**Kick-off: right arm and hand for touch-sensor trials**

Our customer is a research laboratory that develops touch-sensing skin and builds and repairs its own test rigs. It needs a robotic right arm with a five-digit hand, of adult size, to carry that skin while it handles light objects. The lab will build five arms a year.

**Motion**
- Shoulder: from hanging to at least 15° above level, at 40°/s or faster.
- Upper arm: turns about its own length by at least 100°.
- Elbow: from straight to at least 95°, at 50°/s or faster.
- Wrist: turns by at least 160°.
- Each digit closes on command, within 2 s. The thumb's position across the palm must be adjustable by at least 40°; setting it between trials is enough.

**Size and load**
- Reach from shoulder axis to middle fingertip: at least 650 mm.
- Hand, from wrist face to middle fingertip: 170 to 220 mm.
- Payload: a smooth 100 g object, held with the arm straight and level for up to 10 minutes.
- Mass with its mount: 1.7 kg at most, as a light display figure carries it.

**Fixed interfaces**
- It bolts to the shoulder of a tailor's dummy, which has four M5 threads on a 50 mm square.
- The lab's bench supply gives 12 V at 10 A and 6 V at 5 A. Only the supply lead may leave the arm.
- The arm's electronics must read five skin patches, which the lab adds later through a flat cable.

**Safety and upkeep**
- One push must stop all drives, from a place that the arm never sweeps. The hand must keep its hold on the object when that happens.
- The hand must come off with hand tools, since trials are hard on fingers.
- Use is indoors and dry, at 15 to 30 °C, with people close by.

Please come back with a layout, the load cases behind it and an honest list of weak spots.

## Design

## What a level arm asks of its joints

The lasting worst case is the arm straight and level, with 100 g in the palm at 250 + 285 + 100 = 635 mm. I estimate the links with solid prints: shoulder 0.41 kg, upper arm 0.31, forearm 0.285, hand 0.32.

- Shoulder: 9.81 × (0.41 × 0.065 + 0.31 × 0.22 + 0.285 × 0.375 + 0.32 × 0.585 + 0.10 × 0.635) = 4.4 N·m.
- Elbow: the same sum from its own axis gives 1.8 N·m. The upper-arm roll sees as much when the elbow is bent square and the forearm lies level.
- Wrist: even with hand and load 40 mm off its axis, 0.42 × 9.81 × 0.04 = 0.16 N·m.

The short worst case is a hand that is blocked while the shoulder drives stall. Pushing down, with 3.8 N·m from the arm's own weight, that is (16.2 + 3.8) / 0.635 = 31.5 N at the palm, to be tested.

## Where the drives go

| Choice | Taken | Alternative | Why it loses |
|---|---|---|---|
| Elbow drive | servo in the elbow | servo at the shoulder, with a belt | The 152 g servo costs the shoulder only 0.152 × 9.81 × 0.23 = 0.34 N·m; a belt would have to cross the roll joint |
| Finger drives | five linear servos in the hand | in the forearm | Their lines would twist through the wrist's 180°, and the wrist drive fills that axis |
| Finger joints | elastic strip | pins and return springs | 14 joints would need 14 pins and 14 springs; the strip is both |
| Arm joints | own ball bearings | link on the servo's horn | The servo's output shaft would take all the bending |
| Thumb base | locked by a screw | sixth drive | Setting between trials is enough |

## Four joints, one bearing stack

| Joint | Needed, N·m | Servo rated / stall, N·m | No-load speed, °/s |
|---|---|---|---|
| Swing | 4.4 | 5.4 / 16.2 | 65 |
| Roll | 1.8 | 2.2 / 6.6 | 60 |
| Elbow | 1.8 | 2.9 / 8.7 | 70 |
| Wrist | 0.16 | 0.49 / 1.47 | 315 |

An aluminium spindle slides on each servo's spline and runs in two 6803 bearings, so only these locate it. At swing, elbow and wrist they stand 11 mm apart. A blocked arm bends the swing with about 14 N·m: 14 / 0.011 = 1,270 N per bearing, against a static rating of about 1,500 N. That margin is thin and ratings differ between makes, so the make must be checked.

The roll's bearings stand 25 mm apart, for 13 / 0.025 = 520 N. The fingertips are some 570 mm beyond them, so bearing play grows about 23 times there; at 11 mm it would grow 52 times.

Four 3 mm dowels on a 26 mm circle carry the torque, and screws only hold the link on. At elbow stall each dowel takes 8.7 / (4 × 0.013) = 167 N. On 5 mm of printed plastic that is 11 MPa.

## A bar that has to open

The upper arm is a 48 × 42 mm bar. It must open for the elbow servo just where it carries the forearm. It stays a closed tube round the roll joint's plug. Just past the plug, the elbow's bearing yoke opens the top and a lid the underside, so the sides are 11 mm thick there for 14 mm, and 10.5 beside the yoke. Within the bar's 48 mm they would be 6.5 mm beside the yoke and see an estimated 27 MPa with the hand blocked, against 35 MPa along the layers of printed ABS. That margin of 1.3 is too thin where a break drops the arm on someone. Cheeks outside, 4 mm thick, bring the stress to 27 × 6.5 / 10.5 = 17 MPa and the margin to 2.1.

The swing servo's ears carry the whole arm. Their seats are 13 mm deep and run from wall to wall. At 8 mm they would see an estimated 14 MPa across the layers, against 18, which is again only 1.3. Even if the stress falls no faster than the depth grows, 14 × 8 / 13 = 8.6 MPa is left, a margin of 2.1. Both figures need a test, and both need solid prints.

## Fingers that close on one line

Each segment is a printed back, a 2 mm elastic core and a printed pad. The core runs on through the joint. Pads are bevelled at 45° in the fingers and 50° in the thumb, so they meet at 90° and 100° as closed stops.

A doubled 0.5 mm line runs from the servo's rod over steel pins to the tip. Its lever about a finger's middle joint is 2.2 mm when straight and about 5.1 mm at 90°. A finger takes up 18.4 mm of line and the thumb 18, within the 20 mm stroke. At the no-load speed of 15 mm/s a full stroke takes 1.3 s.

With a long finger half closed, the knuckle gets about 45 N × 4.8 mm = 216 N·mm. The strip takes about 31, which leaves 185 / 75 = 2.5 N at the fingertip. Soft rubber facings help that hold a smooth object.

The thumb base turns on a pin at its heel. At the far end a screw clamps a steel leaf, a serrated washer and a tab of the palm's aluminium cover. No plastic lies in that clamp, so it cannot creep loose. It should hold 1.1 N·m, to be tested.

## Power, leads and stop

Stall currents are 4 + 2 + 2.5 = 8.5 A at 12 V and 2 + 5 × 0.55 = 4.75 A at 6 V, so both outputs suffice. One board in the forearm drives all nine servos and talks by radio, which leaves a single supply lead. Plugs for 12 V and 6 V differ and cannot be swapped.

The latching stop button sits in a pod on the mounting plate, behind the shoulder. It cuts both drive rails and leaves the logic running. A toggle at the elbow does the same.

## Materials and processes for five arms a year

At this volume no mould pays, so anything with a complex shape is printed.

| Pieces | Material | Process | What it asks of the shape |
|---|---|---|---|
| Arm shells, roll plug, yokes, hub, forearm, cuff, flange, stop pod, thumb base cover, hand backs, frames and pads | ABS | filament printing | layers along the arm; pegs printed upright; melted-in inserts |
| Spindles, spacers, cartridges | aluminium 6061-T6 | turning; spindles broached | run-out behind each spline |
| Shoulder fitting | aluminium 6061-T6 | turning, then milling | cavity and pilot in one chucking |
| Backing plate | aluminium 6061-T6 | milling | flange and M5 holes true to the slanted back |
| Palm cover | aluminium 5052-H32 | laser cutting, bending | 2 mm bend radius |
| Hinge leaf | stainless steel 304 | laser cutting, tapping | flat, 3 mm |
| Cores, joint strips | TPU rubber sheet | cutting; strips heat-set | 2 mm throughout |
| Facings | natural rubber sheet | cutting | 1 mm, cemented |
| Controller board | FR4 | board making | 130 × 30 mm |

Two prints never match exactly over a 116 mm peg pattern. One close hole and one slot therefore locate each back, and the other pegs stand clear in gap-filling acrylic.

Servos, bearings, snap rings, dowels, screws, inserts, plugs and the stop button are bought.

## Building and servicing it

1. Build the digits onto thumb base and palm, thread the lines, then hinge the thumb base on and close the palm.
2. Build the wrist, and join it, the board and the elbow housing to the forearm tube.
3. Lay the roll drive and the swing servo in the open shoulder shell, and close it.
4. Add the swing bearings, fitting and plate, then upper arm, elbow drive, forearm and hand.

To remove the hand, open the forearm strap and the hatch, unplug five leads and undo three M3 nuts. The hatch's lead slot is open to one edge, so the hatch comes away with every lead plugged in.

## Check against the brief

- Shoulder travel: the joint turns from hanging to 30° above level, where 15° is asked. On a flat plate its axis would rise 12° inward, and the straight arm would lean 727 × sin 12° = 151 mm inward from only 71 mm off the mounting face, into the hips. The backing plate is therefore a 12° wedge that levels the axis. The arm hangs upright, 79 mm off that face; clearance is to be tested.
- Roll 120° (at least 100°), elbow 110° (95°), wrist 180° (160°): met by the joints; whether the loops of the leads follow over the whole travel is to be tested.
- Speeds: met by sum, with 65 × (1 − 4.4 / 16.2) = 47°/s and 70 × (1 − 1.8 / 8.7) = 56°/s under load, against 40 and 50°/s; to be tested. Servos of 45 and 60°/s without load would drop to 33 and 48°/s, both too slow. Stall torque times speed is 16.2 × 1.13 = 18 W and 8.7 × 1.22 = 11 W, well within the 48 and 30 W they draw, so the supply's 10 A leave 1.5 A for logic and brakes.
- Digits close within 2 s: 1.3 s at no-load speed. The strips ask about 31 / 4.8 = 6.5 N of the rod's 45 N, which makes it about 1.6 s; friction on the pins comes on top, so it is to be tested under load.
- Thumb adjustment: met, 50° (at least 40°).
- Reach: met, 250 + 285 + 192 = 727 mm (at least 650). Hand length: met, 192 mm (170 to 220).
- Payload, level for 10 minutes: torque is within rating, at 82% for swing and roll, if the makers confirm a third of stall as lasting. Heating and grip are to be tested.
- Mass: 1.53 kg by my piece-by-piece estimate, inside 1.7, but without brakes; to be weighed.
- M5 pattern, supply and single lead: met as drawn, with four holes on a 50 mm square, 8.5 of 10 A and 4.75 of 5 A. The wedge has a 3 mm flange parallel to the dummy's face, so M5 × 12 screws sit square on it. The brakes' current is to be checked.
- Skin patches: the board carries an 8-pin flat-cable socket, for five signals, supply and two grounds, under a 2 mm slot in the hatch; to be tested with the skin.
- Stop out of the arm's sweep: met. The button stands 60 to 80 mm behind the axis, where the housing reaches only 35, and the forearm's centre line, bent 110°, stays 250 × sin 70° = 235 mm from the shoulder. That the arm stays up after a stop: missed, for want of brakes. The digits' lead screws should hold without current; to be tested with an object.
- Hand off with hand tools: met, with three M3 nuts and two M2 hatch screws.
- Dry indoor use: met; the housings have no seals. 15 to 30 °C: ABS softens only near 100 °C, but the servos' own heat is to be measured at 30 °C. People close by: a blocked hand pushes about 31.5 N, and a blocked elbow 20 / 0.25 = 80 N; to be tested. A risk assessment must settle the controller's torque limits before release.

Weak spots, all still open:

- No joint has a brake, so the arm sinks after a stop. Park it low before switching off. An emergency leaves no time for that, so swing, roll and elbow need toothed brakes that close without current and open by hand; a friction brake for the swing's 4.4 N·m alone would weigh more than the 0.17 kg still free. Whether toothed ones fit beside the bearings, into the current and into that mass has to be worked out. The model below has no brakes yet, and no arm should be built before they are in it.
- Digits are bonded together, so a torn joint strip means rebuilding the finger, and at a knuckle the palm or thumb base too. Screwed knuckles have to be worked out, or the lab asked whether a spare hand will do.
- Roll plug, elbow housing and wrist flange are reamed with their own spindles and must be replaced as pairs, until a reaming jig makes them interchangeable.
- Some fingertips land on the palm before the stroke ends, so the controller must watch the current.
- The spline sockets have no drawn clearance; the broach must provide the sliding fit, which has to be drawn from measured servo splines first.
- The elbow toggle hangs on its leads. It needs a clip on the elbow housing, which isn't in the model yet.

design.py (build123d, millimetres) builds the pieces and their assembly, and ends with product, the parts list, where each made piece names the folder of its shop programs. Its other words: bodies: what moves as one, the first standing still; joins: how the copies of a body hold; joints: a tree, each at 0 in the pose drawn; stops: copies that meet at the end of a range; couples: gears, screws, belts and cables; cables: drawn only; order: each copy with the way it comes from, and how far; show: about six seconds of the product at work; stands: false if it is held, hung or bolted down; mounted: what a wall, door or bench holds; part_of: the larger machine; yearly: how many are made in a year; spec: the ratings, loads, sizes and flows of such a product; drives: what moves each axis; tools: tool points with their payload; tolerances: datums, sizes and fits that matter, by piece. Part 1 of 3:

FILE: design.py
"""Printed right arm with a tendon-driven five-digit hand, for touch-sensor trials. It bolts to the shoulder of a tailor's dummy."""
import math
from functools import cache

from build123d import *


# ---------------------------------------------------------------- skeleton
SHOULDER_HEIGHT = 198.7
TILT, SWING, ROLL, ELBOW, WRIST, THUMB_FOLD = 12, 22.5, -2, 57, -18, 28
UPPER_ARM, ELBOW_RISE, FOREARM = 250, 44, 285

# ---------------------------------------------------------------- fits and fasteners
PLAY, LEAD_IN = 0.2, 0.4
M3_HOLE, M2_HOLE, M3_HEAD_ROOM, WASHER_T = 3.4, 2.4, 6.2, 0.5
INSERT_DEPTH = {3: 5, 2: 4}

# ---------------------------------------------------------------- rotary servos; z = 0 is the top of the case, on the output axis
BIG_L, BIG_W, BIG_H, BIG_NOSE = 65, 30, 48, 15            # large servo, ear holes 75 x 17
BIG_EAR, BIG_EAR_Z, BIG_EAR_T, BIG_EAR_W = 10, -14, 3.6, 26
BIG_HOLES = [(x, y) for x in (BIG_NOSE + 5, BIG_NOSE - BIG_L - 5) for y in (-8.5, 8.5)]
STD_L, STD_W, STD_H, STD_NOSE = 40, 20, 38, 10            # standard servo, ear holes 48 x 10
STD_EAR, STD_EAR_Z, STD_EAR_T, STD_EAR_W = 7, -11, 2.6, 18
STD_HOLES = [(x, y) for x in (STD_NOSE + 4, STD_NOSE - STD_L - 4) for y in (-5, 5)]
BIG_HOLE_D, STD_HOLE_D = 4.5, 4.2
MINI_L, MINI_W, MINI_H, MINI_NOSE = 32, 20, 26, 10        # mini servo without ears, screwed through its case
MINI_HOLES = [(MINI_NOSE - MINI_L + 2.5, y) for y in (-7.5, 7.5)]
BIG_SPLINE, STD_SPLINE, SPLINE_TOP = (8, 7.2, 18), (5.9, 5.4, 25), 5.5   # tip, root and teeth of the 18-tooth and the 25-tooth servo spline
LEAD_ROOM = 6                                             # off a large servo's nose, for its lead to turn in

# ---------------------------------------------------------------- the stack that all four arm joints share
# The spindle takes the place of a horn. It slides on the servo's spline, so that only its own two bearings locate it.
# A blocked arm bends the swing with 14 N m, the elbow with 10.7 and the roll with 13: 1270, 970 and 520 N on a bearing whose static rating is 1500.
BORE, BEARING_D, BEARING_W, INNER_RING_D, RIB_D = 17, 26, 5, 19.5, 24   # bearing 6803
NEAR_Z, SPACER_L, END_PLAY = 3, 6, 0.06                   # the cartridge's rib is shorter than the spacer by the end play
ROLL_STRETCH = 14                                         # the roll's stack is so much longer: its bearings stand 25 apart
BEARING_Z = (NEAR_Z, NEAR_Z + BEARING_W + SPACER_L)
JOURNAL_END = BEARING_Z[1] + BEARING_W
JOURNAL_D, SEAT_D = BORE + 0.01, BEARING_D + 0.02         # k5 and H7: the inner rings are pressed on, the outer rings slide in on retaining compound
RING_GROOVE_D, RING_GROOVE_W, RING_D, RING_T = 16.4, 1.3, 19.9, 1.2   # snap ring SW 17
SPINDLE_START, SOCKET_END, RUN_OUT_D, COLLAR_T, HEAD_D, HEAD_T = 0.6, 6.6, 8.2, 1, 32, 5
HEAD_Z = JOURNAL_END + COLLAR_T
SPINDLE_END = HEAD_Z + HEAD_T
POCKET_Z, HORN_SCREW_Z, HORN_SCREW, HORN_TAP = HEAD_Z + 0.4, 31.4, 12, 7
WASHER_Z, WASHER_D, WASHER_ROOM = 30.6, 7, 7.6            # where a horn screw bears on plastic, it has a captive washer
CARTRIDGE_D, CARTRIDGE_GROOVE, CARTRIDGE_STOP, GLUE_GAP = 29, (27, 9, 13), 26.4, 0.3   # the groove keys the glue: diameter, from, to
HORN_CIRCLE, DOWEL_CIRCLE, DOWEL_D, DOWEL_L = 13, 26, 3, 10   # four dowels carry the torque; the screws only hold the link on
DOWEL_PRESS, DOWEL_SLIP = DOWEL_D - 0.02, DOWEL_D + 0.05
HORN_HOLES = [(HORN_CIRCLE / 2 * x, HORN_CIRCLE / 2 * y) for x, y in ((1, 0), (0, -1), (-1, 0), (0, 1))]
DIAGONALS = [(x / math.sqrt(2), y / math.sqrt(2)) for x, y in ((1, 1), (-1, 1), (-1, -1), (1, -1))]
DOWEL_HOLES = [(DOWEL_CIRCLE / 2 * x, DOWEL_CIRCLE / 2 * y) for x, y in DIAGONALS]
SLEEVE_D, SLEEVE_ROOM, YOKE_Z, YOKE_T, SKIRT, SKIRT_PLAY = 37, 38.5, 0.6, 4, 1.8, 0.4   # the spline centres the yoke, not its skirt

# ---------------------------------------------------------------- shoulder and upper arm; x is inward, -y runs to the elbow
BAR_W, BAR_H, BAR_R, BAR_WALL = 48, 42, 12, 2
BAR_START, ROLL_SEAM, ARM_START, LID_START, BAR_END, LID_SEAM = 27, -160, -161.4, -194, -278, -10
ARM_NECK_Y, ARM_NECK_WALL = (-188, -202), 7               # sides and roof are thick where the closed tube opens for the elbow's yoke and the lid
ARM_CHEEK_Y, ARM_CHEEK_T = (-186, -208), 4                # and the sides have cheeks outside
SWING_X, ROLL_Y, ELBOW_Z = BAR_W / 2 - BIG_EAR_Z, -139, 18   # tops of the three servos
BARREL_X, BARREL_R, BARREL_START, BARREL_EDGE, BARREL_BLEND = STD_NOSE - STD_L / 2, 30.6, -95, 17, 48
SWING_SEAT_DEPTH = 13                                     # of the seats under the swing servo's ears
SHOULDER_SCREWS = [(-16, 21), (-12, -80), (12, -80)]
SHOULDER_PEGS = [(-18.5, -4), (18.5, -66)]
SHOULDER_SLOT = (4, 3.4)                                  # the lid's pegs locate it across the arm, its screws along it
VENTS = [(BARREL_X, y) for y in (-113, -118, -123)] + [(0, y) for y in (-60, -65, -70)]   # under the roll servo, and between it and the swing servo
# The roll yoke holds the roll's servo and cartridge, and lies seated between shell and lid on four long screws
# The level arm pulls 45 N at the most loaded of them and a blocked one 210 N, which is 7 MPa under its washer.
ROLL_FOOT, ROLL_MOUTH, ROLL_SLEEVE_D = STD_EAR_Z + STD_EAR_T, ROLL_Y - ROLL_SEAM, 35
ROLL_BASE_Z, ROLL_LAND_Z, ROLL_SEAT_Z, SADDLE_T, SADDLE_X = 13, 8, -11.6, 3, 14   # half heights of its base and its rails, the seat of the washers, the housing's ribs
ROLL_SCREW_X, ROLL_SCREW_Y, ROLL_SCREW_PITCH = 19, -151, 8
ROLL_SCREWS = [(x * ROLL_SCREW_X, ROLL_SCREW_Y + y * ROLL_SCREW_PITCH / 2) for x in (-1, 1) for y in (1, -1)]
ROLL_SCREW_L, EAR_SCREW_L = 25, 8
ARM_LID_SCREWS, ARM_LID_SEAT = [(x, y) for x in (-19.2, 19.2) for y in (ARM_NECK_Y[1], -258)], LID_SEAM - 4.4
PLUG_END, PLUG_SCREW_Y = ARM_NECK_Y[0] + 0.4, (-166, -182)
HUB_D, HUB_T = 41, 5
FITTING_D, FITTING_MOUTH, FITTING_Z, FITTING_CIRCLE = 54, 42, 10, 44
FITTING_HOLES = [(FITTING_CIRCLE / 2 * x, FITTING_CIRCLE / 2 * y) for x, y in DIAGONALS]
LOCK_SCREW_Z, LOCK_SCREW_ANGLE, LOCK_SCREW_L = 23, 175, 12   # the brass screw in the fitting's side, which bears on the spindle's head
PLATE_SIDE, PLATE_T, PLATE_SQUARE, PLATE_BORE, PLATE_WAIST_R = 62, 3, 50, 32, 40   # four M5 on a 50 mm square
WEDGE_T = 10                                              # the plate's thickness at its middle; its back slants by TILT, as the dummy's shoulder face does
POD_SIDE, POD_WALL, POD_X, POD_SCREW_X, POD_PORT_X = 30, 2, 45, 49, 36   # the stop button's pod, on an ear of the plate behind the shoulder, where the arm never comes
POD_SCREWS = [(POD_SCREW_X, y) for y in (-10, 10)]
BUTTON_D, BUTTON_BARREL, BUTTON_DEPTH, BUTTON_RING_T = 30, 16, 19.5, 4   # latching mushroom button for a 16.2 panel hole

# ---------------------------------------------------------------- forearm; x runs from the elbow axis to the wrist
TUBE_START, TUBE_END, TUBE_WALL = 28, 251, 2
ELBOW_SECTION, WRIST_SECTION = (54, 42, 19.5), (58, 46, 21)   # wide, high, corner radius
ELBOW_SPIGOT, CUFF_SPIGOT, CUFF_SLEEVE_D, CUFF_POCKET = 30, 10, 34, 12
SOCKET_WALL, SOCKET_SCREW_X = 3, 36                       # four screws under the first strap: 27 N on the top one with the arm level, 170 N when it is blocked
CAP_D = 23
ELBOW_PORTS = {"supply": 208, "switch": 232}              # bearing of each lead's hole about the elbow axis
PORT_Z, PORT_D = 5, 4.5
NECK_D, FLANGE_D, FLANGE_T = 43, 64, 5
WRIST_Z = FOREARM - WASHER_Z - 4                          # where the wrist's stack starts
BOSS_ANGLE = 245                                          # the screw boss under the cuff's seam
FOOT_BOLTS, FOOT_BOLT_L = [(19, -14), (-19, -14), (0, -24)], 14
HATCH_START, HATCH_END, HATCH_Y, HATCH_SLOT = 63, 210, 17, (80, 14, 9.5)   # the leads' slot: place, width and how far it passes the middle
SKIN_SLOT = (196, 2, 3)                                   # the same for the touch skin's flat cable
BOARD_L, BOARD_W, BOARD_T, BOARD_R, BOARD_X, BOARD_Y = 130, 30, 1.6, 2, 71, -10
BOARD_HOLES = [(3, 3), (3, 27), (42, 27), (70, 3), (127, 3), (127, 27)]
ARM_SOCKETS = {name: (38 + 11.5 * k, 6.5) for k, name in enumerate(("shoulder", "roll", "elbow"))}   # 12 V
LEAD_SOCKETS = {name: (77 + 7 * k, 5.5) for k, name in enumerate(("wrist", "little", "ring", "middle", "index", "thumb"))}   # 6 V
STOP_SOCKET, ARM_PITCH, STOP_PITCH = (119.5, 5.5), 3, 2
BUTTON_SOCKET, BUTTON_PITCH = (36, 25.2), 2.5
SKIN_SOCKET = (125, 17.5)                                 # under the hatch's slot for the touch skin
SUPPLY_SOCKET, SUPPLY_PINS, SUPPLY_PITCH, LEAD_PITCH = (6, 15), 4, 3.96, 2.54
STRAP_W, STRAP_T, STRAP_X, STRAP_ROOM = 12, 1.6, (TUBE_START, 89), 3.4

# ---------------------------------------------------------------- hand; x to the fingers, y to the thumb, z = 0 in the rubber core
CORE_T, BACK_T, SLAB_Z, FRAME_Z, COVER_T = 2, 3, -6, -13.5, 2
HEEL_RIB, FACING_T = 2.1, 1
CORE_Z, BACK_Z = CORE_T / 2, CORE_T / 2 + BACK_T
SEAM, BRIDGE, BRIDGE_Z, FLEX_R, PEG_D, PEG_EDGE, RAIL, PAD_EDGE = 0.25, 7, -6, 10, 2.4, 2.75, 3.1, 0.5
CLOSE_HOLE, PAD_HOLE, KNUCKLE_HOLE, FRAME_HOLE = 2.8, 3, 3.1, 3.4   # for the pegs that locate a back, and for the others
PAD_SLOT, FRAME_SLOT = 3.1, 3.6                           # length of the second locating peg's slot
PEG_END, FRAME_PEG_END = -2.8, -3.8                       # away from the joints' bevels, pegs reach deeper into their glue
LINE_D, KNOT_D, KNOT_Y, TENDON_Y = 0.5, 1.6, 1.7, 0.85
PIN_D, PIN_L, TIP_PIN, TUNNEL_W, TUNNEL_ROOF = 1.5, 8, 0.3, 3.4, -1.6   # the tendon runs on steel pins; a tip's lies a little further in
LINE_R = (PIN_D + LINE_D) / 2
FINGER = dict(width=18.5, curl=8, bevel=45, bridge=BRIDGE, pad=-7, peg=4.3, pin=(5.4, -3.2))
THUMB = dict(width=17, curl=13, bevel=50, bridge=8.5, pad=-6.5, peg=4.9, pin=(6.7, -3.5))
TIP_ENDS = {"Tip": -2.5, "Little tip": -3.5, "Thumb tip": -2}   # how deep a tip's pad is at its end
TIP_R, TIP_RIM = 4.5, 2.4
STRIP_W, STRIPS = 2.5, {"Long facing": (12, ("Index", "Middle", "Ring")), "Short facing": (7, ("Second", "Long second"))}   # length, and the pads whose rails wear it
SEGMENTS = {"Index": 30, "Middle": 33, "Ring": 28, "Little": 17.5, "Second": 23, "Long second": 25, "Tip": 17.5, "Little tip": 12, "Thumb": 21, "Thumb tip": 28.5}
# how much straighter a free flexure is than it sits, in degrees; a long finger's knuckle has 6 to 7 N mm, twice the moment of the finger's weight
FLEX_PRELOAD = {"Index": 10, "Middle": 11, "Ring": 9, "Little": 5, "Second": 7, "Long second": 8, "Tip": 8, "Little tip": 6, "Thumb": 7, "Thumb tip": 12}
DIGITS = {   # first joint (x, y, heading), actuator (x, y, heading), heading of its flat lead, segments
    "index": ((115.5, 21.2, 1), (69.5, 11.7, 9), 20, ("Index", "Second", "Tip")),
    "middle": ((116.8, -1.2, -3), (70.2, -4.9, 5), 32, ("Middle", "Long second", "Tip")),
    "ring": ((115, -23.5, -9), (66.5, -22.1, -1.5), 10, ("Ring", "Second", "Tip")),
    "little": ((110.5, -46.7, -14), (63.5, -39.7, -7.5), 15, ("Little", "Little", "Little tip")),
    "thumb": ((76.6, 37.6, 18), (33, 17, 22), 13, ("Thumb", "Thumb tip")),
}
FINGERS = ("little", "ring", "middle", "index")
FOOT_T, FOOT_TOP = 5, 28.5
PALM_EDGE = [(0, -37), (16, -39.5), (29, -44), (48.5, -49.5), (80, -53.5)]
PALM_WINDOW = [(28, -4.5), (17.5, -35.5), (32, -40), (41, -9)]
PALM_WAIST = [(53.5, 4.4), (46.5, 3.6), (43.7, 0)]        # of the deep part
PALM_PEGS = [(92, -12.5), (10, -30), (37, 1.5), (84, 27), (95, 7), (88, -50.5), (10, -14)]   # the first and the last locate
PALM_SCREWS = [(41.5, -30), (44.5, -14.6), (48, 0.7), (80, 24.7), (96, 25.5), (91, 6), (92, -13)]
PALM_FACING = [(52, -48.5), (81.5, -51.5), (86.5, -30.5), (98, -30), (100.5, -12.5), (100, 21), (80, 21), (52, 2)]
HINGE_AT, HINGE_ANGLE, HINGE_Z, LUG_R = (14, -3.5), 29, -4.5, 3.4   # the thumb base's axis
PALM_LUG, THUMB_LUG, HINGE_PIN_AT, HINGE_SLIDE = (0.4, 6.5), (7, 11.5), 2.5, 4.5   # at the heel, along the axis
TAB_S, TAB_R, TAB_FOOT, SERRATED_T = 63, 2, (-7.5, 1.5), 0.4   # the far end turns and locks on a tab of the palm cover
TAB_ROOT, TAB_Z = TAB_S + COVER_T + TAB_R, FRAME_Z - HINGE_Z + TAB_R   # the axis of its bend
LEAF_T, LEAF_L, LEAF_TAIL, LEAF_POCKET = 3, 21, (-3, 1.5), 12.5   # the thumb base's steel leaf; its tail lies in a pocket from 12.5 on
LEAF_S = TAB_S - SERRATED_T - LEAF_T
THUMB_PEGS = [(66, 22), (40, 4.6), (54, 9), (40, 31)]     # the first and the last locate
THUMB_SCREWS = [(-8, 10.7), (8, 10.6)]                    # from the actuator's middle
ACT_L, ACT_W, ACT_H, ACT_EYE, ACT_LUG_Z = 34.5, 15, 21.5, 4.5, -6   # linear servo, eyes 42 apart when drawn in
STROKE, ROD_W, ROD_H, ROD_Z = 20, 6, 5, -6
ACT_TOP = FRAME_Z + ACT_H
FLAT_LEAD_X, FLAT_LEAD_L, FLAT_LEAD_W, SPLICE_L = 11, 15, 5.5, 12

LOW, TOP = (Align.CENTER, Align.CENTER, Align.MIN), (Align.CENTER, Align.CENTER, Align.MAX)
CUT = Mode.SUBTRACT
WHITE, BLACK = "white plastic", "black plastic"


def frame(origin, x, z):
    return Location(Plane(origin, x_dir=x, z_dir=z))


def flat(x, y, heading):
    return Pos(x, y) * Rot(0, 0, heading)


def point(at, *p):
    return (at * Pos(*p)).position


def way(at, *p):
    return point(at, *p) - at.position


def drawn_in(digit):
    """How far the rod is drawn in at the hand's resting curl."""
    return STROKE * THUMB["curl"] / 100 if digit == "thumb" else STROKE * FINGER["curl"] / 90


FLIP = Rot(180, 0, 0)
MOUNT = Pos(0, 0, SHOULDER_HEIGHT)
SHOULDER = MOUNT * Rot(SWING, 0, 0)
UPPER = SHOULDER * Rot(0, ROLL, 0)
FORE = UPPER * Pos(0, -UPPER_ARM, ELBOW_RISE) * Rot(0, 0, ELBOW - 90)
HAND = FORE * Pos(FOREARM, 0, 0) * Rot(90 + WRIST, 0, 0)
HINGE = Pos(*HINGE_AT, HINGE_Z) * Rot(0, 0, HINGE_ANGLE)
THUMB_BASE = HAND * HINGE * Rot(-THUMB_FOLD, 0, 0) * Pos(0, 0, -HINGE_Z)
SWING_STACK = frame((SWING_X, 0, 0), (0, 1, 0), (1, 0, 0))
ROLL_STACK = frame((0, ROLL_Y, 0), (1, 0, 0), (0, -1, 0))
ROLL_HEAD = ROLL_STACK * Pos(0, 0, ROLL_STRETCH)
ELBOW_STACK = frame((0, -UPPER_ARM, ELBOW_Z), (0, -1, 0), (0, 0, 1))
FORE_STACK = Pos(0, 0, ELBOW_Z - ELBOW_RISE)
ELBOW_HEAD = FORE_STACK * Rot(0, 0, 45)   # its dowels stand clear of the leads' ports
WRIST_STACK = frame((WRIST_Z - FOREARM, 0, 0), (0, 1, 0), (1, 0, 0))
CUFF_STACK = frame((WRIST_Z, 0, 0), (0, 1, 0), (1, 0, 0))
LOCK_SCREW = Rot(0, 0, LOCK_SCREW_ANGLE) * frame((HEAD_D / 2, 0, LOCK_SCREW_Z), (0, 1, 0), (1, 0, 0))   # at its tip
WEDGE_FACE = Pos(0, 0, HORN_SCREW_Z + WEDGE_T) * Rot(-TILT, 0, 0)   # the backing plate's slanted back, with z into the dummy
MOUNT_SCREWS = [WEDGE_FACE * Pos(x * PLATE_SQUARE / 2, y * PLATE_SQUARE / 2, -PLATE_T) for x in (-1, 1) for y in (-1, 1)]   # under their heads
BUTTON = frame((POD_X + POD_SIDE / 2, 0, HORN_SCREW_Z - POD_SIDE / 2), (0, 1, 0), (1, 0, 0))   # on the pod's back
POD_PORT = Pos(POD_PORT_X, 0, HORN_SCREW_Z - POD_SIDE)
BOARD = frame((BOARD_X, BOARD_Y, BOARD_W / 2), (1, 0, 0), (0, 1, 0))


# ================================================================ features that many pieces share
def block(x0, x1, y0, y1, z0, z1):
    return Solid.make_box(abs(x1 - x0), abs(y1 - y0), abs(z1 - z0), Plane((min(x0, x1), min(y0, y1), min(z0, z1))))


def turned(*profile):
    """A solid of revolution about z through (diameter, z) points."""
    with BuildPart() as part:
        with BuildSketch(Plane.XZ):
            Polygon(*[(d / 2, z) for d, z in profile], align=None)
        revolve(axis=Axis.Z)
    return part.part


def rod(d, z0, z1):
    return Solid.make_cylinder(d / 2, abs(z1 - z0), Plane((0, 0, min(z0, z1))))


@cache
def insert_hole(d):
    """For a heat-set insert that goes in along -z, with room for the screw's tip."""
    return rod(d + 1, 0, -INSERT_DEPTH[d] - 1.5)


@cache
def sunk_hole(d, depth=6):
    """Clearance hole and countersink for an ISO 10642 screw whose head lies at z = 0."""
    head, hole = 2.24 * d, {2: M2_HOLE, 3: M3_HOLE}[d]
    return turned((0, 2), (head, 2), (head, 0), (hole, (hole - head) / 2), (hole, -depth), (0, -depth))


@cache
def head_hole(depth, above, room=M3_HEAD_ROOM):
    """Clearance hole and counterbore for an M3 cap screw whose head bears at z = 0."""
    return turned((0, above), (room, above), (room, 0), (M3_HOLE, 0), (M3_HOLE, -depth), (0, -depth))


def bridged_counterbore(d, seat, mouth, layer=0.2):
    """Prints mouth down without support: one layer bridges beside the hole, the next across it."""
    with BuildPart() as part:
        add([block(-d, d, -M3_HOLE / 2, M3_HOLE / 2, seat - layer, seat), block(-M3_HOLE / 2, M3_HOLE / 2, -M3_HOLE / 2, M3_HOLE / 2, seat - 2 * layer, seat), block(-d, d, -d, d, seat, mouth)])
        add(rod(d, seat - 1, mouth), mode=Mode.INTERSECT)
    return part.part


@cache
def cartridge_seat(start, mouth=JOURNAL_END):
    """Takes a bearing cartridge against a shoulder; open from start upward."""
    seat = CARTRIDGE_D + GLUE_GAP
    return turned((0, start), (CARTRIDGE_STOP, start), (CARTRIDGE_STOP, NEAR_Z), (seat, NEAR_Z), (seat, mouth - LEAD_IN), (seat + 2 * LEAD_IN, mouth), (0, mouth))


@cache
def spindle_pocket(screws=4, dowel_end=WASHER_Z):
    """Takes the spindle's head, with reamed holes for its dowels and the holes for the horn screws."""
    with BuildPart() as part:
        add(turned((0, POCKET_Z), (HEAD_D + PLAY + 2 * LEAD_IN, POCKET_Z), (HEAD_D + PLAY, POCKET_Z + LEAD_IN), (HEAD_D + PLAY, SPINDLE_END), (0, SPINDLE_END)))
        with Locations(*HORN_HOLES[:screws]):
            add(rod(M3_HOLE, SPINDLE_END, WASHER_Z))
        with Locations(*DOWEL_HOLES):
            add(turned((0, SPINDLE_END), (DOWEL_D + 0.6, SPINDLE_END), (DOWEL_D, SPINDLE_END + 0.3), (DOWEL_D, dowel_end), (0, dowel_end)))
    return part.part


def tapped_hole(depth):
    """M3 along -z, with the core hole and the drill's point beyond the thread."""
    return turned((0, 0), (3, 0), (3, -depth), (2.5, -depth), (2.5, -depth - 1.5), (0, -depth - 2.25))


def spline_points(spline):
    tip, root, teeth = spline
    return [(d / 2 * math.cos(a := 2 * math.pi * (k + share) / teeth), d / 2 * math.sin(a)) for k in range(teeth) for d, share in ((tip, -0.1), (tip, 0.1), (root, 0.4), (root, 0.6))]


# ================================================================ shoulder mount
def backing_plate_blank():
    with BuildSketch() as blank:
        RectangleRounded(PLATE_SIDE, PLATE_SIDE, (PLATE_SIDE - PLATE_SQUARE) / 2)
        RectangleRounded(POD_X + POD_SIDE / 2, POD_SIDE, POD_WALL, align=(Align.MIN, Align.CENTER))
        fillet(blank.vertices().filter_by(lambda v: abs(v.X - PLATE_SIDE / 2) + abs(abs(v.Y) - POD_SIDE / 2) < 0.1), PLATE_T)
        with PolarLocations(FITTING_D / 2 + PLATE_WAIST_R, 3, 90, 270):
            Circle(PLATE_WAIST_R, mode=CUT)
        Circle(PLATE_BORE / 2, mode=CUT)
    return blank.sketch


def make_backing_plate():
    """A wedge that lies against the dummy's slanted face and levels the swing's axis"""
    back = HORN_SCREW_Z + PLATE_T
    with BuildPart() as room:   # for the mounting screws' heads, in front of a flange that is parallel to the dummy's face
        with Locations(WEDGE_FACE):
            add(block(-50, 50, -50, 50, -PLATE_T, -50))
        add([rod(FITTING_D + 2, 0, 80), block(0, 50, -POD_SIDE / 2 - POD_WALL, POD_SIDE / 2 + POD_WALL, 0, 80)], mode=CUT)
    with BuildPart() as part:
        extrude(Pos(0, 0, HORN_SCREW_Z) * backing_plate_blank(), amount=2 * WEDGE_T)
        with Locations(WEDGE_FACE):
            add(block(-70, 70, -70, 70, 0, 70), mode=CUT)
        add(room.part, mode=CUT)
        add(block(PLATE_SIDE / 2 + 4, 70, -50, 50, back, 70), mode=CUT)   # the pod's ear stays thin
        with Locations((0, 0, back)), Locations(*FITTING_HOLES, *POD_SCREWS):
            add([sunk_hole(3), rod(7, 0, 2 * WEDGE_T)], mode=CUT)
        with Locations(*MOUNT_SCREWS):
            add(rod(5.5, -1, PLATE_T + 1), mode=CUT)
    return part.part


def make_stop_pod():
    """A box round the stop button's terminals; the backing plate closes it"""
    floor, inside = HORN_SCREW_Z - POD_SIDE, POD_SIDE - 2 * POD_WALL
    with BuildPart() as part:
        with BuildSketch(Plane.XY.offset(floor)):
            with Locations((POD_X, 0)):
                RectangleRounded(POD_SIDE, POD_SIDE, POD_WALL)
        extrude(amount=POD_SIDE)
        chamfer(part.faces().sort_by(Axis.Z)[0].edges(), 0.6)
        with Locations((POD_X, 0, HORN_SCREW_Z)):
            Box(inside, inside, POD_SIDE - POD_WALL, align=TOP, mode=CUT)
        with Locations(*[(x, y, HORN_SCREW_Z) for x, y in POD_SCREWS]):
            Box(7, 7, 7.5, align=TOP)
            add(insert_hole(3), mode=CUT)
        with Locations(BUTTON):
            add(rod(BUTTON_BARREL + PLAY, 0, -POD_WALL), mode=CUT)
        with Locations(POD_PORT):
            add(rod(PORT_D, 0, POD_WALL), mode=CUT)
    return part.part


FITTING_ARC, FITTING_LAND, FITTING_PILOT, FITTING_BORE, FITTING_TAP = 26, 5, HEAD_D + 0.1, 7, 6
RELIEF_R, RELIEF_W, RELIEF_DEPTH, RELIEF_ARC, RELIEF_ANGLES = 21.3, 7, 9, 50, (-90, 0, 90)   # curved pockets in the fitting's back, between the plate's screws


def make_shoulder_fitting():
    with BuildPart() as part:
        with BuildSketch(Plane.XZ):
            with BuildLine():
                dome = RadiusArc((FITTING_MOUTH / 2, FITTING_Z), (FITTING_D / 2, HORN_SCREW_Z - FITTING_LAND), -FITTING_ARC)
                Polyline(dome @ 1, (FITTING_D / 2, HORN_SCREW_Z), (0, HORN_SCREW_Z), (0, FITTING_Z), dome @ 0)
            make_face()
        revolve(axis=Axis.Z)
        add(turned((0, FITTING_Z), (SLEEVE_ROOM + 2 * LEAD_IN, FITTING_Z), (SLEEVE_ROOM, FITTING_Z + LEAD_IN), (SLEEVE_ROOM, POCKET_Z), (FITTING_PILOT + 2 * LEAD_IN, POCKET_Z),
                   (FITTING_PILOT, POCKET_Z + LEAD_IN), (FITTING_PILOT, SPINDLE_END), (0, SPINDLE_END)), mode=CUT)
        add(rod(FITTING_BORE, SPINDLE_END, HORN_SCREW_Z), mode=CUT)
        with Locations(*HORN_HOLES):
            add(rod(M3_HOLE, SPINDLE_END, HORN_SCREW_Z), mode=CUT)
        with Locations(*DOWEL_HOLES):
            add(rod(DOWEL_SLIP, SPINDLE_END, HORN_SCREW_Z), mode=CUT)
        with Locations((0, 0, HORN_SCREW_Z)), Locations(*FITTING_HOLES):
            add(tapped_hole(FITTING_TAP), mode=CUT)
        with BuildSketch(Plane.XY.offset(HORN_SCREW_Z)):
            for angle in RELIEF_ANGLES:
                SlotArc(Edge.make_circle(RELIEF_R, start_angle=angle - RELIEF_ARC / 2, end_angle=angle + RELIEF_ARC / 2), RELIEF_W)
        extrude(amount=RELIEF_DEPTH, dir=(0, 0, -1), mode=CUT)
        with Locations(LOCK_SCREW):
            add(rod(3, -1, LOCK_SCREW_L), mode=CUT)
    return part.part


def make_shoulder_hub():
    """Hoop on the yoke's sleeve that closes the mouth of the fitting. The fitting keeps it on; it slides off to free the yoke's screws."""
    with BuildPart() as part:
        with BuildSketch(Plane.XY.offset(YOKE_Z + YOKE_T)):
            Circle(HUB_D / 2)
            Circle((SLEEVE_D + PLAY) / 2, mode=CUT)
        extrude(amount=HUB_T)
        chamfer(part.edges().filter_by(GeomType.CIRCLE), LEAD_IN)
    return part.part


# ================================================================ pieces that the joints share
SEAT_DEPTH = BEARING_W + END_PLAY / 2


def bearing_cartridge(stretch=0):   # two 6803 with a rib between their outer rings
    (groove_d, groove0, groove1), start, end, edge = CARTRIDGE_GROOVE, NEAR_Z, JOURNAL_END + stretch, LEAD_IN
    with BuildPart() as part:
        add(turned((0, start), (CARTRIDGE_D - 2 * edge, start), (CARTRIDGE_D, start + edge), (CARTRIDGE_D, groove0), (groove_d, groove0), (groove_d, groove1), (CARTRIDGE_D, groove1),
                   (CARTRIDGE_D, end - edge), (CARTRIDGE_D - 2 * edge, end), (0, end)))
        rib0, rib1 = start + SEAT_DEPTH, end - SEAT_DEPTH
        add(turned((0, start), (SEAT_D + 2 * edge, start), (SEAT_D, start + edge), (SEAT_D, rib0), (RIB_D, rib0), (RIB_D, rib1), (SEAT_D, rib1),
                   (SEAT_D, end - edge), (SEAT_D + 2 * edge, end), (0, end)), mode=CUT)
    return part.part


SPACER_BORE = BORE + 0.1


def bearing_spacer(stretch=0):   # between the inner rings
    return turned((SPACER_BORE, 0), (INNER_RING_D, 0), (INNER_RING_D, SPACER_L + stretch), (SPACER_BORE, SPACER_L + stretch))


def spindle(spline, stretch=0):
    tip, start, groove = spline[0], SPINDLE_START, NEAR_Z - RING_GROOVE_W
    collar, head, end = (z + stretch for z in (JOURNAL_END, HEAD_Z, SPINDLE_END))
    with BuildPart() as part:
        add(turned((0, start), (JOURNAL_D - 2 * LEAD_IN, start), (JOURNAL_D, start + LEAD_IN), (JOURNAL_D, groove), (RING_GROOVE_D, groove), (RING_GROOVE_D, NEAR_Z), (JOURNAL_D, NEAR_Z),
                   (JOURNAL_D, collar), (INNER_RING_D, collar), (INNER_RING_D, head), (HEAD_D, head), (HEAD_D, end - LEAD_IN), (HEAD_D - 2 * LEAD_IN, end), (0, end)))
        with BuildSketch(Plane.XY.offset(start)):
            Polygon(*spline_points(spline), align=None)
        extrude(amount=SOCKET_END - start, mode=CUT)
        add([turned((0, start), (tip + LEAD_IN, start), (0, start + (tip + LEAD_IN) / 2)), rod(RUN_OUT_D, SOCKET_END, end)], mode=CUT)   # lead-in, and the broach's run-out
        with Locations((0, 0, end)), Locations(*HORN_HOLES):
            add(tapped_hole(HORN_TAP), mode=CUT)
        with Locations(*DOWEL_HOLES):
            add(rod(DOWEL_PRESS, head, end), mode=CUT)
    return part.part


def make_bearing_cartridge(): return bearing_cartridge()
def make_roll_cartridge(): return bearing_cartridge(ROLL_STRETCH)
def make_bearing_spacer(): return bearing_spacer()
def make_roll_spacer(): return bearing_spacer(ROLL_STRETCH)
def make_spindle(): return spindle(BIG_SPLINE)
def make_small_spindle(): return spindle(STD_SPLINE)
def make_roll_spindle(): return spindle(STD_SPLINE, ROLL_STRETCH)


def yoke_plan(grow=0):
    with BuildSketch() as plan:
        with Locations((BIG_NOSE - BIG_L / 2, 0)):
            RectangleRounded(BIG_L + 2 * (BIG_EAR + grow), BIG_W + 2 * (SKIRT_PLAY + SKIRT + grow), 2 + grow)
        with Locations((BIG_NOSE, 0)):
            Rectangle(BIG_L, 2 * BIG_W, align=(Align.MIN, Align.CENTER), mode=CUT)
        with Locations((BIG_NOSE, 0)):   # the rounder nose clears the strap as the elbow turns
            RectangleRounded(2 * (BIG_EAR + grow), BIG_W + 2 * (SKIRT_PLAY + SKIRT + grow), 8 + grow)
        Circle(SLEEVE_D / 2 + grow)
    return plan.sketch


def make_bearing_yoke():
    """A box that stands on the ears of a large servo and holds a bearing cartridge over its output."""
    with BuildPart() as part:
        foot = BIG_EAR_Z + BIG_EAR_T
        extrude(Pos(0, 0, foot) * yoke_plan(), amount=YOKE_Z + YOKE_T - foot)
        add(block(BIG_NOSE - BIG_L - SKIRT_PLAY, BIG_NOSE + SKIRT_PLAY, -BIG_W / 2 - SKIRT_PLAY, BIG_W / 2 + SKIRT_PLAY, foot, YOKE_Z), mode=CUT)
        add(turned((0, YOKE_Z), (SLEEVE_D, YOKE_Z), (SLEEVE_D, JOURNAL_END - LEAD_IN), (SLEEVE_D - 2 * LEAD_IN, JOURNAL_END), (0, JOURNAL_END)))
        add(cartridge_seat(foot), mode=CUT)
        with Locations(*BIG_HOLES):
            add(head_hole(-foot, YOKE_Z + YOKE_T), mode=CUT)
    return part.part


# ================================================================ shoulder housing and upper arm
def bar(y0, y1, less=0, edge0=0, edge1=0):
    with BuildPart() as part:
        with BuildSketch(Plane.XZ.offset(-y0)):
            RectangleRounded(BAR_W - 2 * less, BAR_H - 2 * less, BAR_R - less)
        extrude(amount=y0 - y1)
        if edge0:
            fillet(part.faces().sort_by(Axis.Y)[-1].edges(), edge0)
        if edge1:
            fillet(part.faces().sort_by(Axis.Y)[0].edges(), edge1)
    return part.part


def barrel(less=0):
    """The swelling round the roll servo."""
    with BuildPart() as part:
        with Locations(frame((BARREL_X, BARREL_START - less, 0), (-1, 0, 0), (0, -1, 0))):
            Cylinder(BARREL_R - less, BARREL_START - ROLL_SEAM - 0.5 - 2 * less, align=LOW)
        fillet(part.edges().filter_by(GeomType.CIRCLE), BARREL_EDGE - less)
    return part.part


def barrel_blend():
    """The hollow sweep by which the swelling runs out into the bar, towards the shoulder."""
    slope = math.radians(45)
    start = (BARREL_R - BARREL_EDGE * (1 - math.cos(slope)), BARREL_START - BARREL_EDGE * (1 - math.sin(slope)))
    with BuildPart() as part:
        with BuildSketch():
            with BuildLine():
                arc = JernArc(start, (-math.sin(slope), math.cos(slope)), BARREL_BLEND, -30)
                Polyline(arc @ 1, (0, (arc @ 1).Y), (0, start[1]), start)
            make_face()
        revolve(axis=Axis.Y)
    return Pos(BARREL_X, 0, 0) * part.part


SWING_PORT, ROLL_PORT = (-3, 5), (-24, 5)   # notches that the two leads are laid in: (x, z) in the back, (y, z) in the outer side


def make_roll_yoke():
    """A box that the roll servo is screwed to by its ears, with a closed sleeve for the cartridge and a rail on each side for the long screws"""
    wide, high, corner = BAR_W - 2 * (BAR_WALL + PLAY), BAR_H - 2 * (BAR_WALL + PLAY), BAR_R - BAR_WALL - PLAY
    with BuildPart() as part:
        with BuildSketch(Plane.XY.offset(ROLL_FOOT)):
            RectangleRounded(wide, high, corner)
            with Locations((BARREL_X, 0)):
                Circle(BARREL_R - BAR_WALL - 2 * PLAY)
            Rectangle(2 * BAR_W, 2 * ROLL_BASE_Z, mode=Mode.INTERSECT)
        extrude(amount=NEAR_Z - PLAY - ROLL_FOOT)
        flare = NEAR_Z - ROLL_SLEEVE_D / 2 + ROLL_BASE_Z   # the sleeve grows out of the box at 45 degrees
        add([turned((0, flare), (2 * ROLL_BASE_Z, flare), (ROLL_SLEEVE_D, NEAR_Z), (ROLL_SLEEVE_D, ROLL_MOUTH), (0, ROLL_MOUTH)),
             block(-wide / 2, wide / 2, -ROLL_LAND_Z, ROLL_LAND_Z, YOKE_Z, ROLL_MOUTH)])
        add([block(STD_NOSE - STD_L - PLAY, STD_NOSE + PLAY, -STD_W / 2 - PLAY, STD_W / 2 + PLAY, ROLL_FOOT, YOKE_Z), cartridge_seat(YOKE_Z, ROLL_MOUTH)], mode=CUT)
        with Locations(*[Pos(x, y, ROLL_FOOT) * FLIP for x, y in STD_HOLES]):
            add(insert_hole(3), mode=CUT)
        with Locations(*[frame((x, 0, ROLL_Y - y), (1, 0, 0), (0, 1, 0)) for x, y in ROLL_SCREWS]):
            add(rod(M3_HOLE, -BAR_H, BAR_H), mode=CUT)
    return part.part


@cache
def shoulder_housing():
    with BuildPart() as room:
        add([bar(BAR_START - BAR_WALL, ROLL_SEAM + SADDLE_T, BAR_WALL, edge0=2), barrel(BAR_WALL)])
        with Locations(ROLL_STACK):   # the roll yoke's seats: a rib on each side of its base, and posts on its rails
            add([block(-50, 50, side * ROLL_BASE_Z, side * 50, ROLL_FOOT, ROLL_FOOT + SADDLE_T) for side in (-1, 1)], mode=CUT)
            add([block(x * SADDLE_X, x * BAR_W / 2, side * ROLL_LAND_Z, side * 50, NEAR_Z, ROLL_MOUTH) for x in (-1, 1) for side in (-1, 1)], mode=CUT)
            add(block(-BAR_W / 2, BAR_W, -50, 50, ROLL_MOUTH - SADDLE_T, ROLL_MOUTH), mode=CUT)
        with Locations(SWING_STACK):   # the seats of the swing servo's ears run from wall to wall
            add([block(x, x + BIG_EAR, -BAR_H, BAR_H, BIG_EAR_Z - SWING_SEAT_DEPTH, BIG_EAR_Z) for x in (BIG_NOSE + PLAY, BIG_NOSE - BIG_L - PLAY - BIG_EAR)], mode=CUT)
        with Locations(*SHOULDER_SCREWS):
            Cylinder(4.4, 2 * BARREL_R, mode=CUT)
        with Locations(*SHOULDER_PEGS):
            Cylinder(4, 12, mode=CUT)
    with BuildPart() as part:
        add([bar(BAR_START, ROLL_SEAM, edge0=4), barrel(), barrel_blend()])
        add(room.part, mode=CUT)
        with Locations(SWING_STACK):
            add([block(x, x + BIG_EAR - 0.5, -BIG_EAR_W / 2, BIG_EAR_W / 2, BIG_EAR_Z - SWING_SEAT_DEPTH, BIG_EAR_Z) for x in (BIG_NOSE, BIG_NOSE - BIG_L - BIG_EAR + 0.5)])
            add([big_servo_room(), block(BIG_NOSE - BIG_L - PLAY, BIG_NOSE + PLAY, -BAR_H, BAR_H, BIG_EAR_Z - 3, 0)], mode=CUT)
        with Locations(ROLL_STACK):
            add([rod(ROLL_SLEEVE_D + PLAY, NEAR_Z, ROLL_MOUTH), block(BAR_WALL - BAR_W / 2, BAR_W / 2 - BAR_WALL, -ROLL_LAND_Z, ROLL_LAND_Z, NEAR_Z, ROLL_MOUTH)], mode=CUT)
    return part.part


@cache
def big_servo_room():
    """Opening for a large servo and its lead's grommet, with the inserts under its ears."""
    with BuildPart() as part:
        add(block(BIG_NOSE - BIG_L - PLAY, BIG_NOSE + PLAY, -BIG_W / 2 - PLAY, BIG_W / 2 + PLAY, -BIG_H - 1, 0))
        add(block(BIG_NOSE, BIG_NOSE + LEAD_ROOM, -3.5, 3.5, -BIG_H - 1, 0))
        with Locations(*[(x, y, BIG_EAR_Z) for x, y in BIG_HOLES]):
            add(insert_hole(3))
    return part.part


def make_shoulder_shell():
    with BuildPart() as part:
        add(shoulder_housing())
        split(bisect_by=Plane.XY, keep=Keep.TOP)
        with Locations(*[Pos(x, y) * FLIP for x, y in SHOULDER_SCREWS], *[Pos(x, y, ROLL_LAND_Z) * FLIP for x, y in ROLL_SCREWS]):
            add(insert_hole(3), mode=CUT)
        with BuildSketch():
            with Locations(*SHOULDER_PEGS):
                SlotOverall(*SHOULDER_SLOT, rotation=90)
        extrude(amount=4, mode=CUT)
        with Locations(frame((SWING_PORT[0], BAR_START, SWING_PORT[1]), (1, 0, 0), (0, 1, 0))):
            add([rod(7, -4, 1), block(-2, 2, 0, 6, -4, 1)], mode=CUT)
        with Locations(frame((-BAR_W / 2, *ROLL_PORT), (0, 1, 0), (1, 0, 0))):
            add([rod(7, -1, 4), block(-2, 2, -6, 0, -1, 4)], mode=CUT)
    return part.part


def make_shoulder_lid():
    with BuildPart() as part:
        add(shoulder_housing())
        split(bisect_by=Plane.XY, keep=Keep.BOTTOM)
        with Locations(*[Pos(x, y, -5) * FLIP for x, y in SHOULDER_SCREWS]):
            add(head_hole(5, BARREL_R), mode=CUT)
        with Locations(*ROLL_SCREWS):
            add(rod(M3_HOLE, ROLL_SEAT_Z, -ROLL_LAND_Z), mode=CUT)
        with BuildSketch(Plane.XY.offset(ROLL_SEAT_Z)):   # each pair of heads shares a pocket; the inner one is open to the rounded corner
            with Locations((0, ROLL_SCREW_Y)), GridLocations(2 * ROLL_SCREW_X, 1, 2, 1):
                SlotCenterToCenter(ROLL_SCREW_PITCH, WASHER_ROOM, rotation=90)
            with Locations((ROLL_SCREW_X, ROLL_SCREW_Y)):
                Rectangle(BAR_W, ROLL_SCREW_PITCH + WASHER_ROOM, align=(Align.MIN, Align.CENTER))
        extrude(amount=-BARREL_R, mode=CUT)
        with BuildSketch(Plane.XY.offset(-15)):
            with Locations(*VENTS):
                SlotOverall(14, 2)
        extrude(amount=-BARREL_R, mode=CUT)
        with Locations(*SHOULDER_PEGS):
            add(turned((0, 0), (3, 0), (3, 3 - LEAD_IN), (3 - 2 * LEAD_IN, 3), (0, 3)))
    return part.part


PLUG_SCREWS = ([frame((side * BAR_W / 2, y, 0), (0, 1, 0), (side, 0, 0)) for side in (-1, 1) for y in PLUG_SCREW_Y]
               + [frame((0, PLUG_SCREW_Y[1], side * BAR_H / 2), (0, 1, 0), (0, 0, side)) for side in (-1, 1)])


def make_roll_plug():
    """Joins the upper arm to the roll spindle: a cup, into which the cartridge reaches"""
    with BuildPart() as part:
        add(bar(ARM_START, PLUG_END, BAR_WALL + PLAY / 2))
        chamfer(part.faces().sort_by(Axis.Y)[0].edges(), 0.6)
        with BuildSketch(Plane.XZ.offset(WASHER_Z - ROLL_HEAD.position.Y)):
            RectangleRounded(BAR_W - 9, BAR_H - 9, BAR_R - 4.5)
            with GridLocations(BAR_W - 12, 1, 2, 1):
                Rectangle(8, 9, mode=CUT)
            with GridLocations(1, BAR_H - 12, 1, 2):
                Rectangle(9, 8, mode=CUT)
        extrude(amount=BAR_W, mode=CUT)
        with BuildSketch(Plane.XZ.offset(-ARM_START)) as corners:   # hollow between the screws' bosses
            RectangleRounded(BAR_W - 9, BAR_H - 9, BAR_R - 4.5)
            Circle(HEAD_D / 2 + 2.2, mode=CUT)
            Rectangle(BAR_W, 9, mode=CUT)
            fillet(corners.vertices().filter_by(lambda v: abs(v.Y) > BAR_H / 2 - 5 and abs(v.X) < BAR_W / 2 - BAR_R), 0.5)
        extrude(amount=BAR_W, mode=CUT)
        with Locations(ROLL_HEAD):
            add([spindle_pocket(), rod(HEAD_D + PLAY + 2 * LEAD_IN, 0, POCKET_Z)], mode=CUT)
        with Locations(*[at * Pos(0, 0, -BAR_WALL) for at in PLUG_SCREWS]):
            add(insert_hole(3), mode=CUT)
    return part.part

@cache
def upper_arm_housing():
    with BuildPart() as room:
        add(bar(ROLL_SEAM, BAR_END + BAR_WALL, BAR_WALL))
        add([block(side * (BAR_W / 2 - ARM_NECK_WALL), side * BAR_W, *ARM_NECK_Y, -BAR_H, BAR_H) for side in (-1, 1)], mode=CUT)
        add(block(-BAR_W, BAR_W, *ARM_NECK_Y, BAR_H / 2 - ARM_NECK_WALL, BAR_H), mode=CUT)
        with Locations(ELBOW_STACK):
            add([block(x, x + BIG_EAR + 2, -BAR_W, BAR_W, BIG_EAR_Z - 8, BIG_EAR_Z) for x in (BIG_NOSE, BIG_NOSE - BIG_L - BIG_EAR - 2)], mode=CUT)
        with Locations(*ARM_LID_SCREWS):
            Cylinder(4.4, BAR_H, mode=CUT)
    with BuildPart() as cheeks:
        with BuildSketch(Plane.XZ.offset(-ARM_CHEEK_Y[0])):
            RectangleRounded(BAR_W + 2 * ARM_CHEEK_T, BAR_H - 3, BAR_R - 2)
        extrude(amount=ARM_CHEEK_Y[0] - ARM_CHEEK_Y[1])
        for end in (0, -1):
            chamfer(cheeks.faces().sort_by(Axis.Y)[end].edges(), 3)
    with BuildPart() as part:
        add(bar(ARM_START, BAR_END, edge1=2))
        add(cheeks.part)
        add(room.part, mode=CUT)
        with Locations(ELBOW_STACK):
            add(big_servo_room(), mode=CUT)
        extrude(ELBOW_STACK * Pos(0, 0, BIG_EAR_Z) * yoke_plan(0.3), amount=BAR_H, mode=CUT)
        with Locations(ELBOW_STACK):   # no knife edges where the openings run out in the rounded corners
            add([block(BIG_NOSE - BIG_L - BIG_EAR - 0.3, BIG_NOSE + BIG_EAR + 0.3, -BAR_W, BAR_W, PLAY, BAR_H),
                 block(BIG_NOSE - BIG_L - PLAY, BIG_NOSE + PLAY, -BAR_W, BAR_W, -ELBOW_Z - BAR_H / 2 + 1, -BIG_H)], mode=CUT)
    return part.part


def make_upper_arm():
    with BuildPart() as part:
        add(upper_arm_housing())
        add(block(-BAR_W, BAR_W, BAR_END, LID_START, LID_SEAM, -BAR_H), mode=CUT)   # round the plug it stays a closed tube
        with Locations(*[Pos(x, y, LID_SEAM) * FLIP for x, y in ARM_LID_SCREWS]):
            add(insert_hole(3), mode=CUT)
        with Locations(*PLUG_SCREWS):
            add(sunk_hole(3), mode=CUT)
    return part.part


def make_upper_arm_lid():
    with BuildPart() as part:
        add(upper_arm_housing())
        add(block(-BAR_W, BAR_W, BAR_END, LID_START - PLAY, LID_SEAM, -BAR_H), mode=Mode.INTERSECT)
        with Locations(*[Pos(x, y, ARM_LID_SEAT) * FLIP for x, y in ARM_LID_SCREWS]):
            add(head_hole(LID_SEAM - ARM_LID_SEAT, BAR_H), mode=CUT)
        for x, y in ARM_LID_SCREWS:   # the counterbores are open to the side
            add(block(x, 2 * x, y - M3_HEAD_ROOM / 2, y + M3_HEAD_ROOM / 2, ARM_LID_SEAT, -BAR_H), mode=CUT)
    return part.part


# ================================================================ forearm
def section_sizes(x, less=0):
    share = max(x - TUBE_START, 0) / (TUBE_END - TUBE_START)
    wide, high, corner = (a + (b - a) * share for a, b in zip(ELBOW_SECTION, WRIST_SECTION))
    return wide - 2 * less, high - 2 * less, corner - less


def section(x, less=0, sized_at=None):
    with BuildSketch(Plane.YZ.offset(x)) as outline:
        RectangleRounded(*section_sizes(x if sized_at is None else sized_at, less))
    return outline.sketch


def on_skin(x, angle, proud=0):
    """A place on the forearm's skin with z along the normal, at an angle from the far side over the top."""
    wide, high, corner = section_sizes(x)
    c, s = (round(f(math.radians(angle)), 9) for f in (math.cos, math.sin))
    y, z = ((half - corner) * ((v > 0) - (v < 0)) + (corner + proud) * v for half, v in ((wide / 2, c), (high / 2, s)))
    return frame((x, y, z), (1, 0, 0), (0, c, s))


def tube(less=0):
    with BuildPart() as part:
        loft([section(TUBE_START, less), section(TUBE_END, less)], ruled=True)
    return part.part


def spigot(x0, x1, wall=TUBE_WALL):
    """Slides into the tube from x0 to x1."""
    with BuildPart() as part:
        extrude(section(x0, wall + PLAY / 2, sized_at=min(x0, x1)), amount=x1 - x0)
        chamfer(part.faces().sort_by(Axis.X)[-1 if x1 > x0 else 0].edges(), 0.6)
    return part.part


def elbow_skin(less=0):
    """The forearm's section, turned half round the elbow axis."""
    with BuildPart() as part:
        extrude(section(0, less), amount=TUBE_START)
        with BuildSketch(Plane.YZ):
            RectangleRounded(*section_sizes(0, less))
            split(bisect_by=Plane.YZ, keep=Keep.TOP)
        revolve(axis=Axis.Z, revolution_arc=180)
    return part.part


BOSS_PROUD = 2.5
ELBOW_SCREWS = [on_skin(SOCKET_SCREW_X, angle) for angle in (0, 90, 180, 270)]
ELBOW_INSERTS = [at * Pos(0, 0, -SOCKET_WALL - PLAY) for at in ELBOW_SCREWS]
CUFF_SCREWS = [on_skin(TUBE_END - CUFF_SPIGOT / 2, BOSS_ANGLE, BOSS_PROUD), on_skin(TUBE_END - CUFF_SPIGOT / 2, BOSS_ANGLE - 205)]
CUFF_INSERTS = [at * Pos(0, 0, -TUBE_WALL - PLAY - proud) for at, proud in zip(CUFF_SCREWS, (BOSS_PROUD, 0))]
HATCH_SCREWS = [on_skin(x, 0) for x in (HATCH_START + 4, HATCH_END - 4)]
ELBOW_FLOOR = ELBOW_Z - ELBOW_RISE + WASHER_Z


def port(name):
    return Rot(0, 0, ELBOW_PORTS[name]) * frame((ELBOW_SECTION[0] / 2, 0, PORT_Z), (0, 1, 0), (1, 0, 0))


def make_elbow_housing():
    with BuildPart() as room:
        add(elbow_skin(TUBE_WALL))
        split(bisect_by=Plane.YZ.offset(TUBE_START - 4), keep=Keep.BOTTOM)
        extrude(section(TUBE_START - 4, SOCKET_WALL + TUBE_WALL), amount=ELBOW_SPIGOT + 4)
        with Locations(FORE_STACK):
            add(turned((0, 0), (SLEEVE_ROOM + 5, 0), (SLEEVE_ROOM + 5, SPINDLE_END + 2), (CAP_D + 3, SPINDLE_END + 2.5), (CAP_D + 3, WASHER_Z), (0, WASHER_Z)), mode=CUT)
            add([block(0, TUBE_START - 4, y - 1, y + 1, 0, SPINDLE_END + 2) for y in (-10, 10)], mode=CUT)
            add(block(-30, 19, -30, 30, 0, POCKET_Z - 4), mode=CUT)
            add([block(-1.5, 1.5, -30, 0, 0, SPINDLE_END + 2), block(-1.5, 1.5, 0, 30, 0, WASHER_Z)], mode=CUT)   # the leads pass over the lower rib
        with Locations(ELBOW_HEAD), Locations(*DOWEL_HOLES):
            add(rod(7, SPINDLE_END, WASHER_Z), mode=CUT)
        with Locations(*ELBOW_INSERTS):
            add(block(-4, 4, -4, 4, -7.5, 0), mode=CUT)
    with BuildPart() as part:
        add([elbow_skin(), spigot(TUBE_START, TUBE_START + ELBOW_SPIGOT, SOCKET_WALL)])
        add(room.part, mode=CUT)
        with Locations(FORE_STACK):
            add(rod(SLEEVE_ROOM, 0, POCKET_Z), mode=CUT)
        chamfer(part.edges(Select.NEW).filter_by_position(Axis.Z, -30, -15), 0.6)
        with Locations(ELBOW_HEAD):
            add([spindle_pocket(), rod(CAP_D, WASHER_Z, 60), rod(3, SPINDLE_END, WASHER_Z)], mode=CUT)
        with Locations(*ELBOW_INSERTS):
            add([insert_hole(3), rod(4, 0, 1)], mode=CUT)
        with Locations(*[port(name) for name in ELBOW_PORTS]):
            add(rod(PORT_D, -5, 1), mode=CUT)
    return part.part


def make_elbow_cap():   # over the horn screws, its post between their washers
    with BuildPart() as part:
        top, rim, post = ELBOW_SECTION[1] / 2, CAP_D - 2 * PLAY, HORN_CIRCLE - WASHER_D - 0.6
        add(turned((0, ELBOW_FLOOR), (post, ELBOW_FLOOR), (post, top - TUBE_WALL), (rim, top - TUBE_WALL), (rim, top - 0.5), (rim - 1, top), (0, top)))
        with Locations((0, 0, top)):
            add(sunk_hole(2, top), mode=CUT)
    return part.part


def make_forearm_tube():
    with BuildPart() as room:
        end = TUBE_START + ELBOW_SPIGOT   # the socket is parallel, and runs out into the thinner wall
        loft([section(TUBE_START, SOCKET_WALL), section(end, SOCKET_WALL, sized_at=TUBE_START), section(end + 2, TUBE_WALL), section(TUBE_END, TUBE_WALL)], ruled=True)
        with Locations(*[BOARD * Pos(x, y) for x, y in BOARD_HOLES]):
            add(rod(6, -20, 0), mode=CUT)
    with BuildPart() as part:
        add(tube())
        with Locations(CUFF_SCREWS[0]):
            add(turned((0, 0), (8, 0), (18, -BOSS_PROUD - 1.5), (0, -BOSS_PROUD - 1.5)))
        split(bisect_by=Plane.YZ.offset(TUBE_END), keep=Keep.BOTTOM)
        add(room.part, mode=CUT)
        add(block(HATCH_START, HATCH_END, HATCH_Y, 40, -30, 30), mode=CUT)
        for at, side in zip(HATCH_SCREWS, (-1, 1)):   # ledges for the hatch's screws
            with Locations(at):
                add([block(-3.5 * side, 8 * side, -3.2, 3.2, -8, -TUBE_WALL - 0.1), block(4.5 * side, 8 * side, -3.2, 3.2, -3, -1)])
                with Locations((0, 0, -TUBE_WALL)):
                    add(insert_hole(2), mode=CUT)
        with Locations(*[BOARD * Pos(x, y) for x, y in BOARD_HOLES]):
            add(insert_hole(2), mode=CUT)
        with Locations(*ELBOW_SCREWS, *CUFF_SCREWS):
            add(sunk_hole(3), mode=CUT)
    return part.part


def make_hatch():   # on the far side of the forearm
    with BuildPart() as part:
        add(tube())
        add(tube(TUBE_WALL), mode=CUT)
        add(block(HATCH_START + PLAY, HATCH_END - PLAY, HATCH_Y + 0.1, 40, -30, 30), mode=Mode.INTERSECT)
        by_height = part.edges().filter_by(lambda edge: edge.length > 100).sort_by(Axis.Z)
        chamfer([by_height[0], by_height[-1]], 0.6)
        with BuildSketch(Plane.XZ):   # open to one edge, so that the hatch comes away with every lead plugged in
            for x, wide, past in (HATCH_SLOT, SKIN_SLOT):
                with Locations((x, past)):
                    RectangleRounded(wide, 40, wide / 4, align=(Align.CENTER, Align.MAX))
        extrude(amount=-40, mode=CUT)
        with Locations(*HATCH_SCREWS):
            add(sunk_hole(2), mode=CUT)
    return part.part


def make_controller_board():
    with BuildPart() as part:
        with BuildSketch():
            RectangleRounded(BOARD_L, BOARD_W, BOARD_R, align=Align.MIN)
            with Locations(*BOARD_HOLES):
                Circle(1.1, mode=CUT)
            with Locations(SUPPLY_SOCKET), GridLocations(1, SUPPLY_PITCH, 1, SUPPLY_PINS):
                Circle(0.85, mode=CUT)
        extrude(amount=BOARD_T)
    return part.part
